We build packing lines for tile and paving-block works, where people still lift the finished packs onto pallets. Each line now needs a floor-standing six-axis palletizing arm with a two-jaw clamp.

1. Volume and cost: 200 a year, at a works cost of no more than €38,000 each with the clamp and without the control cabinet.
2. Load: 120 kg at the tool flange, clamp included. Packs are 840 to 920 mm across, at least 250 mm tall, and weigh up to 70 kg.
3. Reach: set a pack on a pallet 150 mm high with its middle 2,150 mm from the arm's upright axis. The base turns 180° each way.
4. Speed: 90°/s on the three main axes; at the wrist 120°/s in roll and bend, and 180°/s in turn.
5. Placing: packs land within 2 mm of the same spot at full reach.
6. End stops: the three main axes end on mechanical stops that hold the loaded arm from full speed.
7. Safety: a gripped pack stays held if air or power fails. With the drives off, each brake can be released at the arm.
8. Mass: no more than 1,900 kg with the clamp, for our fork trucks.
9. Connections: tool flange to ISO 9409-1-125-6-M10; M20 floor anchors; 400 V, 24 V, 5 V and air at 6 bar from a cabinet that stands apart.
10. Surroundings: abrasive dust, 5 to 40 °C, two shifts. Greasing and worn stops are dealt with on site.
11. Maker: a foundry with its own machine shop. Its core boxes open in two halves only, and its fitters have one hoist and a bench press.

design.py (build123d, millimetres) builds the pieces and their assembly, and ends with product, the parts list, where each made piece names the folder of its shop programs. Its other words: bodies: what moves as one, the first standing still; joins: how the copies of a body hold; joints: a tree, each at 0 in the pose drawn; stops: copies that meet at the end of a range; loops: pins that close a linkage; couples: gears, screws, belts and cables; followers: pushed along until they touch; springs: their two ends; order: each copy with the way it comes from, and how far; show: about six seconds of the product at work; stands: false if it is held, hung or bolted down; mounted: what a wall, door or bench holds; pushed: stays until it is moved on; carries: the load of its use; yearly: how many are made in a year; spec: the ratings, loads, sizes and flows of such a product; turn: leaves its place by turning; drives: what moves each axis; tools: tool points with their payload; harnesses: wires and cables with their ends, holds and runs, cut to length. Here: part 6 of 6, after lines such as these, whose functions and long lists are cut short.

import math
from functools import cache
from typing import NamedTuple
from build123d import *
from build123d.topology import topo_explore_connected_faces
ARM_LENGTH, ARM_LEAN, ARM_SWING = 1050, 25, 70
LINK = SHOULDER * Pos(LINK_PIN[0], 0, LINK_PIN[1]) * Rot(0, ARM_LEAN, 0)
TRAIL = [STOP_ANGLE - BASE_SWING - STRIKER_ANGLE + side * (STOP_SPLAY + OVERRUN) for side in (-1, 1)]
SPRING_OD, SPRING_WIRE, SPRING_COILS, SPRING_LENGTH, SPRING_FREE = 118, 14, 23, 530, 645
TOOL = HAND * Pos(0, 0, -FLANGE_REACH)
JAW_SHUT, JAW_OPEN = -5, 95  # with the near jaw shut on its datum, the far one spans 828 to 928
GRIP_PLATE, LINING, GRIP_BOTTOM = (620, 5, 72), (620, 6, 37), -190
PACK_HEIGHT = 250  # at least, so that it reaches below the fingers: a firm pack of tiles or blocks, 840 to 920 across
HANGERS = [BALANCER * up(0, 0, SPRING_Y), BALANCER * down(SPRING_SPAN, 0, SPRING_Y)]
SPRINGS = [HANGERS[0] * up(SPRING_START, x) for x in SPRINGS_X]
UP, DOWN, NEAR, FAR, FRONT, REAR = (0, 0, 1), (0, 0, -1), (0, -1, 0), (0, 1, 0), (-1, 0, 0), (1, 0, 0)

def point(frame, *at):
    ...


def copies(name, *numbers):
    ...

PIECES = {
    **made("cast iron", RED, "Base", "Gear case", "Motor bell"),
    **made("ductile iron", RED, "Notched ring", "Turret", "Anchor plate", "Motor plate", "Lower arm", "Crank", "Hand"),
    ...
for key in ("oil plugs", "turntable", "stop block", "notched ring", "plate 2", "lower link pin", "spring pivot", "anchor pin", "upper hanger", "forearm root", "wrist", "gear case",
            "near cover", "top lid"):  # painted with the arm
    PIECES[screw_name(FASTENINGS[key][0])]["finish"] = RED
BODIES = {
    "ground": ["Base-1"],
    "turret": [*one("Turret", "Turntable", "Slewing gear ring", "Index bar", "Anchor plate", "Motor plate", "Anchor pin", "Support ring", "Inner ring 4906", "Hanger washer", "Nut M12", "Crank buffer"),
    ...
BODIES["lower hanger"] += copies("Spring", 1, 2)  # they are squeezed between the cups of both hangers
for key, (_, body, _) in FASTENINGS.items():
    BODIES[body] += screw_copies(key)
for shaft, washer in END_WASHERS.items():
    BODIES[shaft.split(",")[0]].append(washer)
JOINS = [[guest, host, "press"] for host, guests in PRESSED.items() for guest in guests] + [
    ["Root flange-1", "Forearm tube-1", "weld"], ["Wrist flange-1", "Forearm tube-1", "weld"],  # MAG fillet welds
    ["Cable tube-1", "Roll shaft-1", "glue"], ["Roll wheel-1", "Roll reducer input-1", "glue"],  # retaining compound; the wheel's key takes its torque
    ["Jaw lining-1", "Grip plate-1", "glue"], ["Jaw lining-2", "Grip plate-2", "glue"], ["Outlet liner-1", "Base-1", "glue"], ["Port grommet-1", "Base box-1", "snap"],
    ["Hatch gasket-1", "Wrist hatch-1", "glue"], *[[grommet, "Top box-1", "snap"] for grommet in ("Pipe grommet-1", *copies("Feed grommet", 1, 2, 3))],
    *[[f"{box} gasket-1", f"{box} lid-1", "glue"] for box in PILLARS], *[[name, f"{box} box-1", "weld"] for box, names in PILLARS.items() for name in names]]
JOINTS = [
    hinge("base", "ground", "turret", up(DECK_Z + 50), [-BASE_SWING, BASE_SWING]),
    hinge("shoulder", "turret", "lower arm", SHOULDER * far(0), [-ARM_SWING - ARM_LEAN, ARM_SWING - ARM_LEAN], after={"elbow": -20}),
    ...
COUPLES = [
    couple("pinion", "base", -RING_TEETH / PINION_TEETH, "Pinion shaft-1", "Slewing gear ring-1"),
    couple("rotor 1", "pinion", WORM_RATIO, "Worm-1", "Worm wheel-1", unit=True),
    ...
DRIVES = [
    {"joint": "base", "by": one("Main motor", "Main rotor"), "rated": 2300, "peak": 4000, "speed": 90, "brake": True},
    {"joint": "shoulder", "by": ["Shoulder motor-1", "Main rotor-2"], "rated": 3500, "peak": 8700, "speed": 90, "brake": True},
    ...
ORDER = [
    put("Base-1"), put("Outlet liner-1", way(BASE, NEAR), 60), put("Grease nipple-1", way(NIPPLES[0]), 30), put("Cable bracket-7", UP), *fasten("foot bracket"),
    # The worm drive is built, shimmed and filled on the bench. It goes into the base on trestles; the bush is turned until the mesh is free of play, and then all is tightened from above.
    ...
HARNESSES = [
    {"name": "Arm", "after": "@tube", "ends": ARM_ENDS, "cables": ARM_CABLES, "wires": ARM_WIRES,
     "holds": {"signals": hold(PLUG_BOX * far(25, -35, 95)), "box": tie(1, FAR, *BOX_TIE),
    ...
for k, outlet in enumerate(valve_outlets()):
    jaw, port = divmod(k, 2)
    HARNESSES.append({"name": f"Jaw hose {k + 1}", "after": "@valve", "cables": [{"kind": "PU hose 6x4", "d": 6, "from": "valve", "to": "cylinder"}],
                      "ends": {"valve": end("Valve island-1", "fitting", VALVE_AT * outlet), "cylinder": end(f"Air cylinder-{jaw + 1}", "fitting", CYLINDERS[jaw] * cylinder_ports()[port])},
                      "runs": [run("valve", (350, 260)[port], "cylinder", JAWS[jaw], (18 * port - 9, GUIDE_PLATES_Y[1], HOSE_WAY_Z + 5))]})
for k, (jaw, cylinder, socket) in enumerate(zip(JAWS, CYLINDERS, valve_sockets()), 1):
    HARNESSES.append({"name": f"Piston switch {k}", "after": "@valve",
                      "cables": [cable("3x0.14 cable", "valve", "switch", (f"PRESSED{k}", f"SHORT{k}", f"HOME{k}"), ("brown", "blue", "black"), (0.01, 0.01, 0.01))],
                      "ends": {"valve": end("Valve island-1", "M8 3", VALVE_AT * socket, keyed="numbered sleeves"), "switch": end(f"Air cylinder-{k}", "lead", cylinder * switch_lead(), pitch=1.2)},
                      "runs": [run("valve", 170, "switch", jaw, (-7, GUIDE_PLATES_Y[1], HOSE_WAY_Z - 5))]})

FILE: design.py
product = {
    "name": "Six-axis palletizing robot, 120 kg, with two-jaw clamp",
    "yearly": 200,
    "pieces": PIECES,
    "bodies": BODIES,
    "joins": JOINS,
    "joints": JOINTS,
    "loops": [{"between": ["link", "elbow housing"], "at": point(LINK, 0, 0, ARM_LENGTH), "axis": FAR}, {"between": ["upper hanger", "elbow housing"], "at": point(HANGERS[1]), "axis": FAR}],
    "couples": COUPLES,
    "followers": [{"joint": "striker", "between": ["Striker-1", *copies("Stop buffer", 1, 2)], "pushed": True}],
    "stops": [{"joint": "striker", "at": end, "between": [f"Track pin-{k}", "Notched ring-1"]} for k, end in enumerate(TRAIL, 1)],
    "springs": [{"copy": f"Spring-{k}", "from": ["upper hanger", point(at)], "to": ["lower hanger", point(at, 0, 0, SPRING_LENGTH)]} for k, at in enumerate(SPRINGS, 1)],
    "drives": DRIVES,
    "tools": [{"on": "Tool flange-1", "at": point(TOOL, 0, 0, GRIP_BOTTOM + LINING[2] - PACK_HEIGHT / 2), "payload_kg": 85}],  # the middle of the pack; with the clamp a little over the flange's rated 120 kg
    "harnesses": HARNESSES,
    "order": ORDER,
    "show": [
        {"move": {"base": -50, "shoulder": -60, "elbow": 25, "bend": 39, "turn": -50, "near jaw": JAW_OPEN, "far jaw": JAW_OPEN}, "seconds": 1.5},
        {"move": {"near jaw": JAW_SHUT, "far jaw": 20}, "seconds": 1},
        {"move": {"base": 20, "shoulder": -20, "elbow": 20, "roll": 30, "bend": 25, "turn": 0}, "seconds": 1.3},
        {"move": {"base": 105, "shoulder": -65, "elbow": 40, "roll": 0, "bend": 29, "turn": 60}, "seconds": 1.5},
        {"move": {"near jaw": JAW_OPEN, "far jaw": JAW_OPEN}, "seconds": 1},
        {"move": {"base": 0, "shoulder": 0, "elbow": 0, "bend": 0, "turn": 0, "near jaw": 0, "far jaw": 0}, "seconds": 1.8},
    ],
    "stands": False,
    "mounted": ["Base-1"],
    "carries": [{"on": copies("Grip plate", 1, 2), "newtons": 850}],
    "spec": {"grams": 1645000, "volts": 400, "mates": [["Tool flange-1", "PCD 125"]]},
}
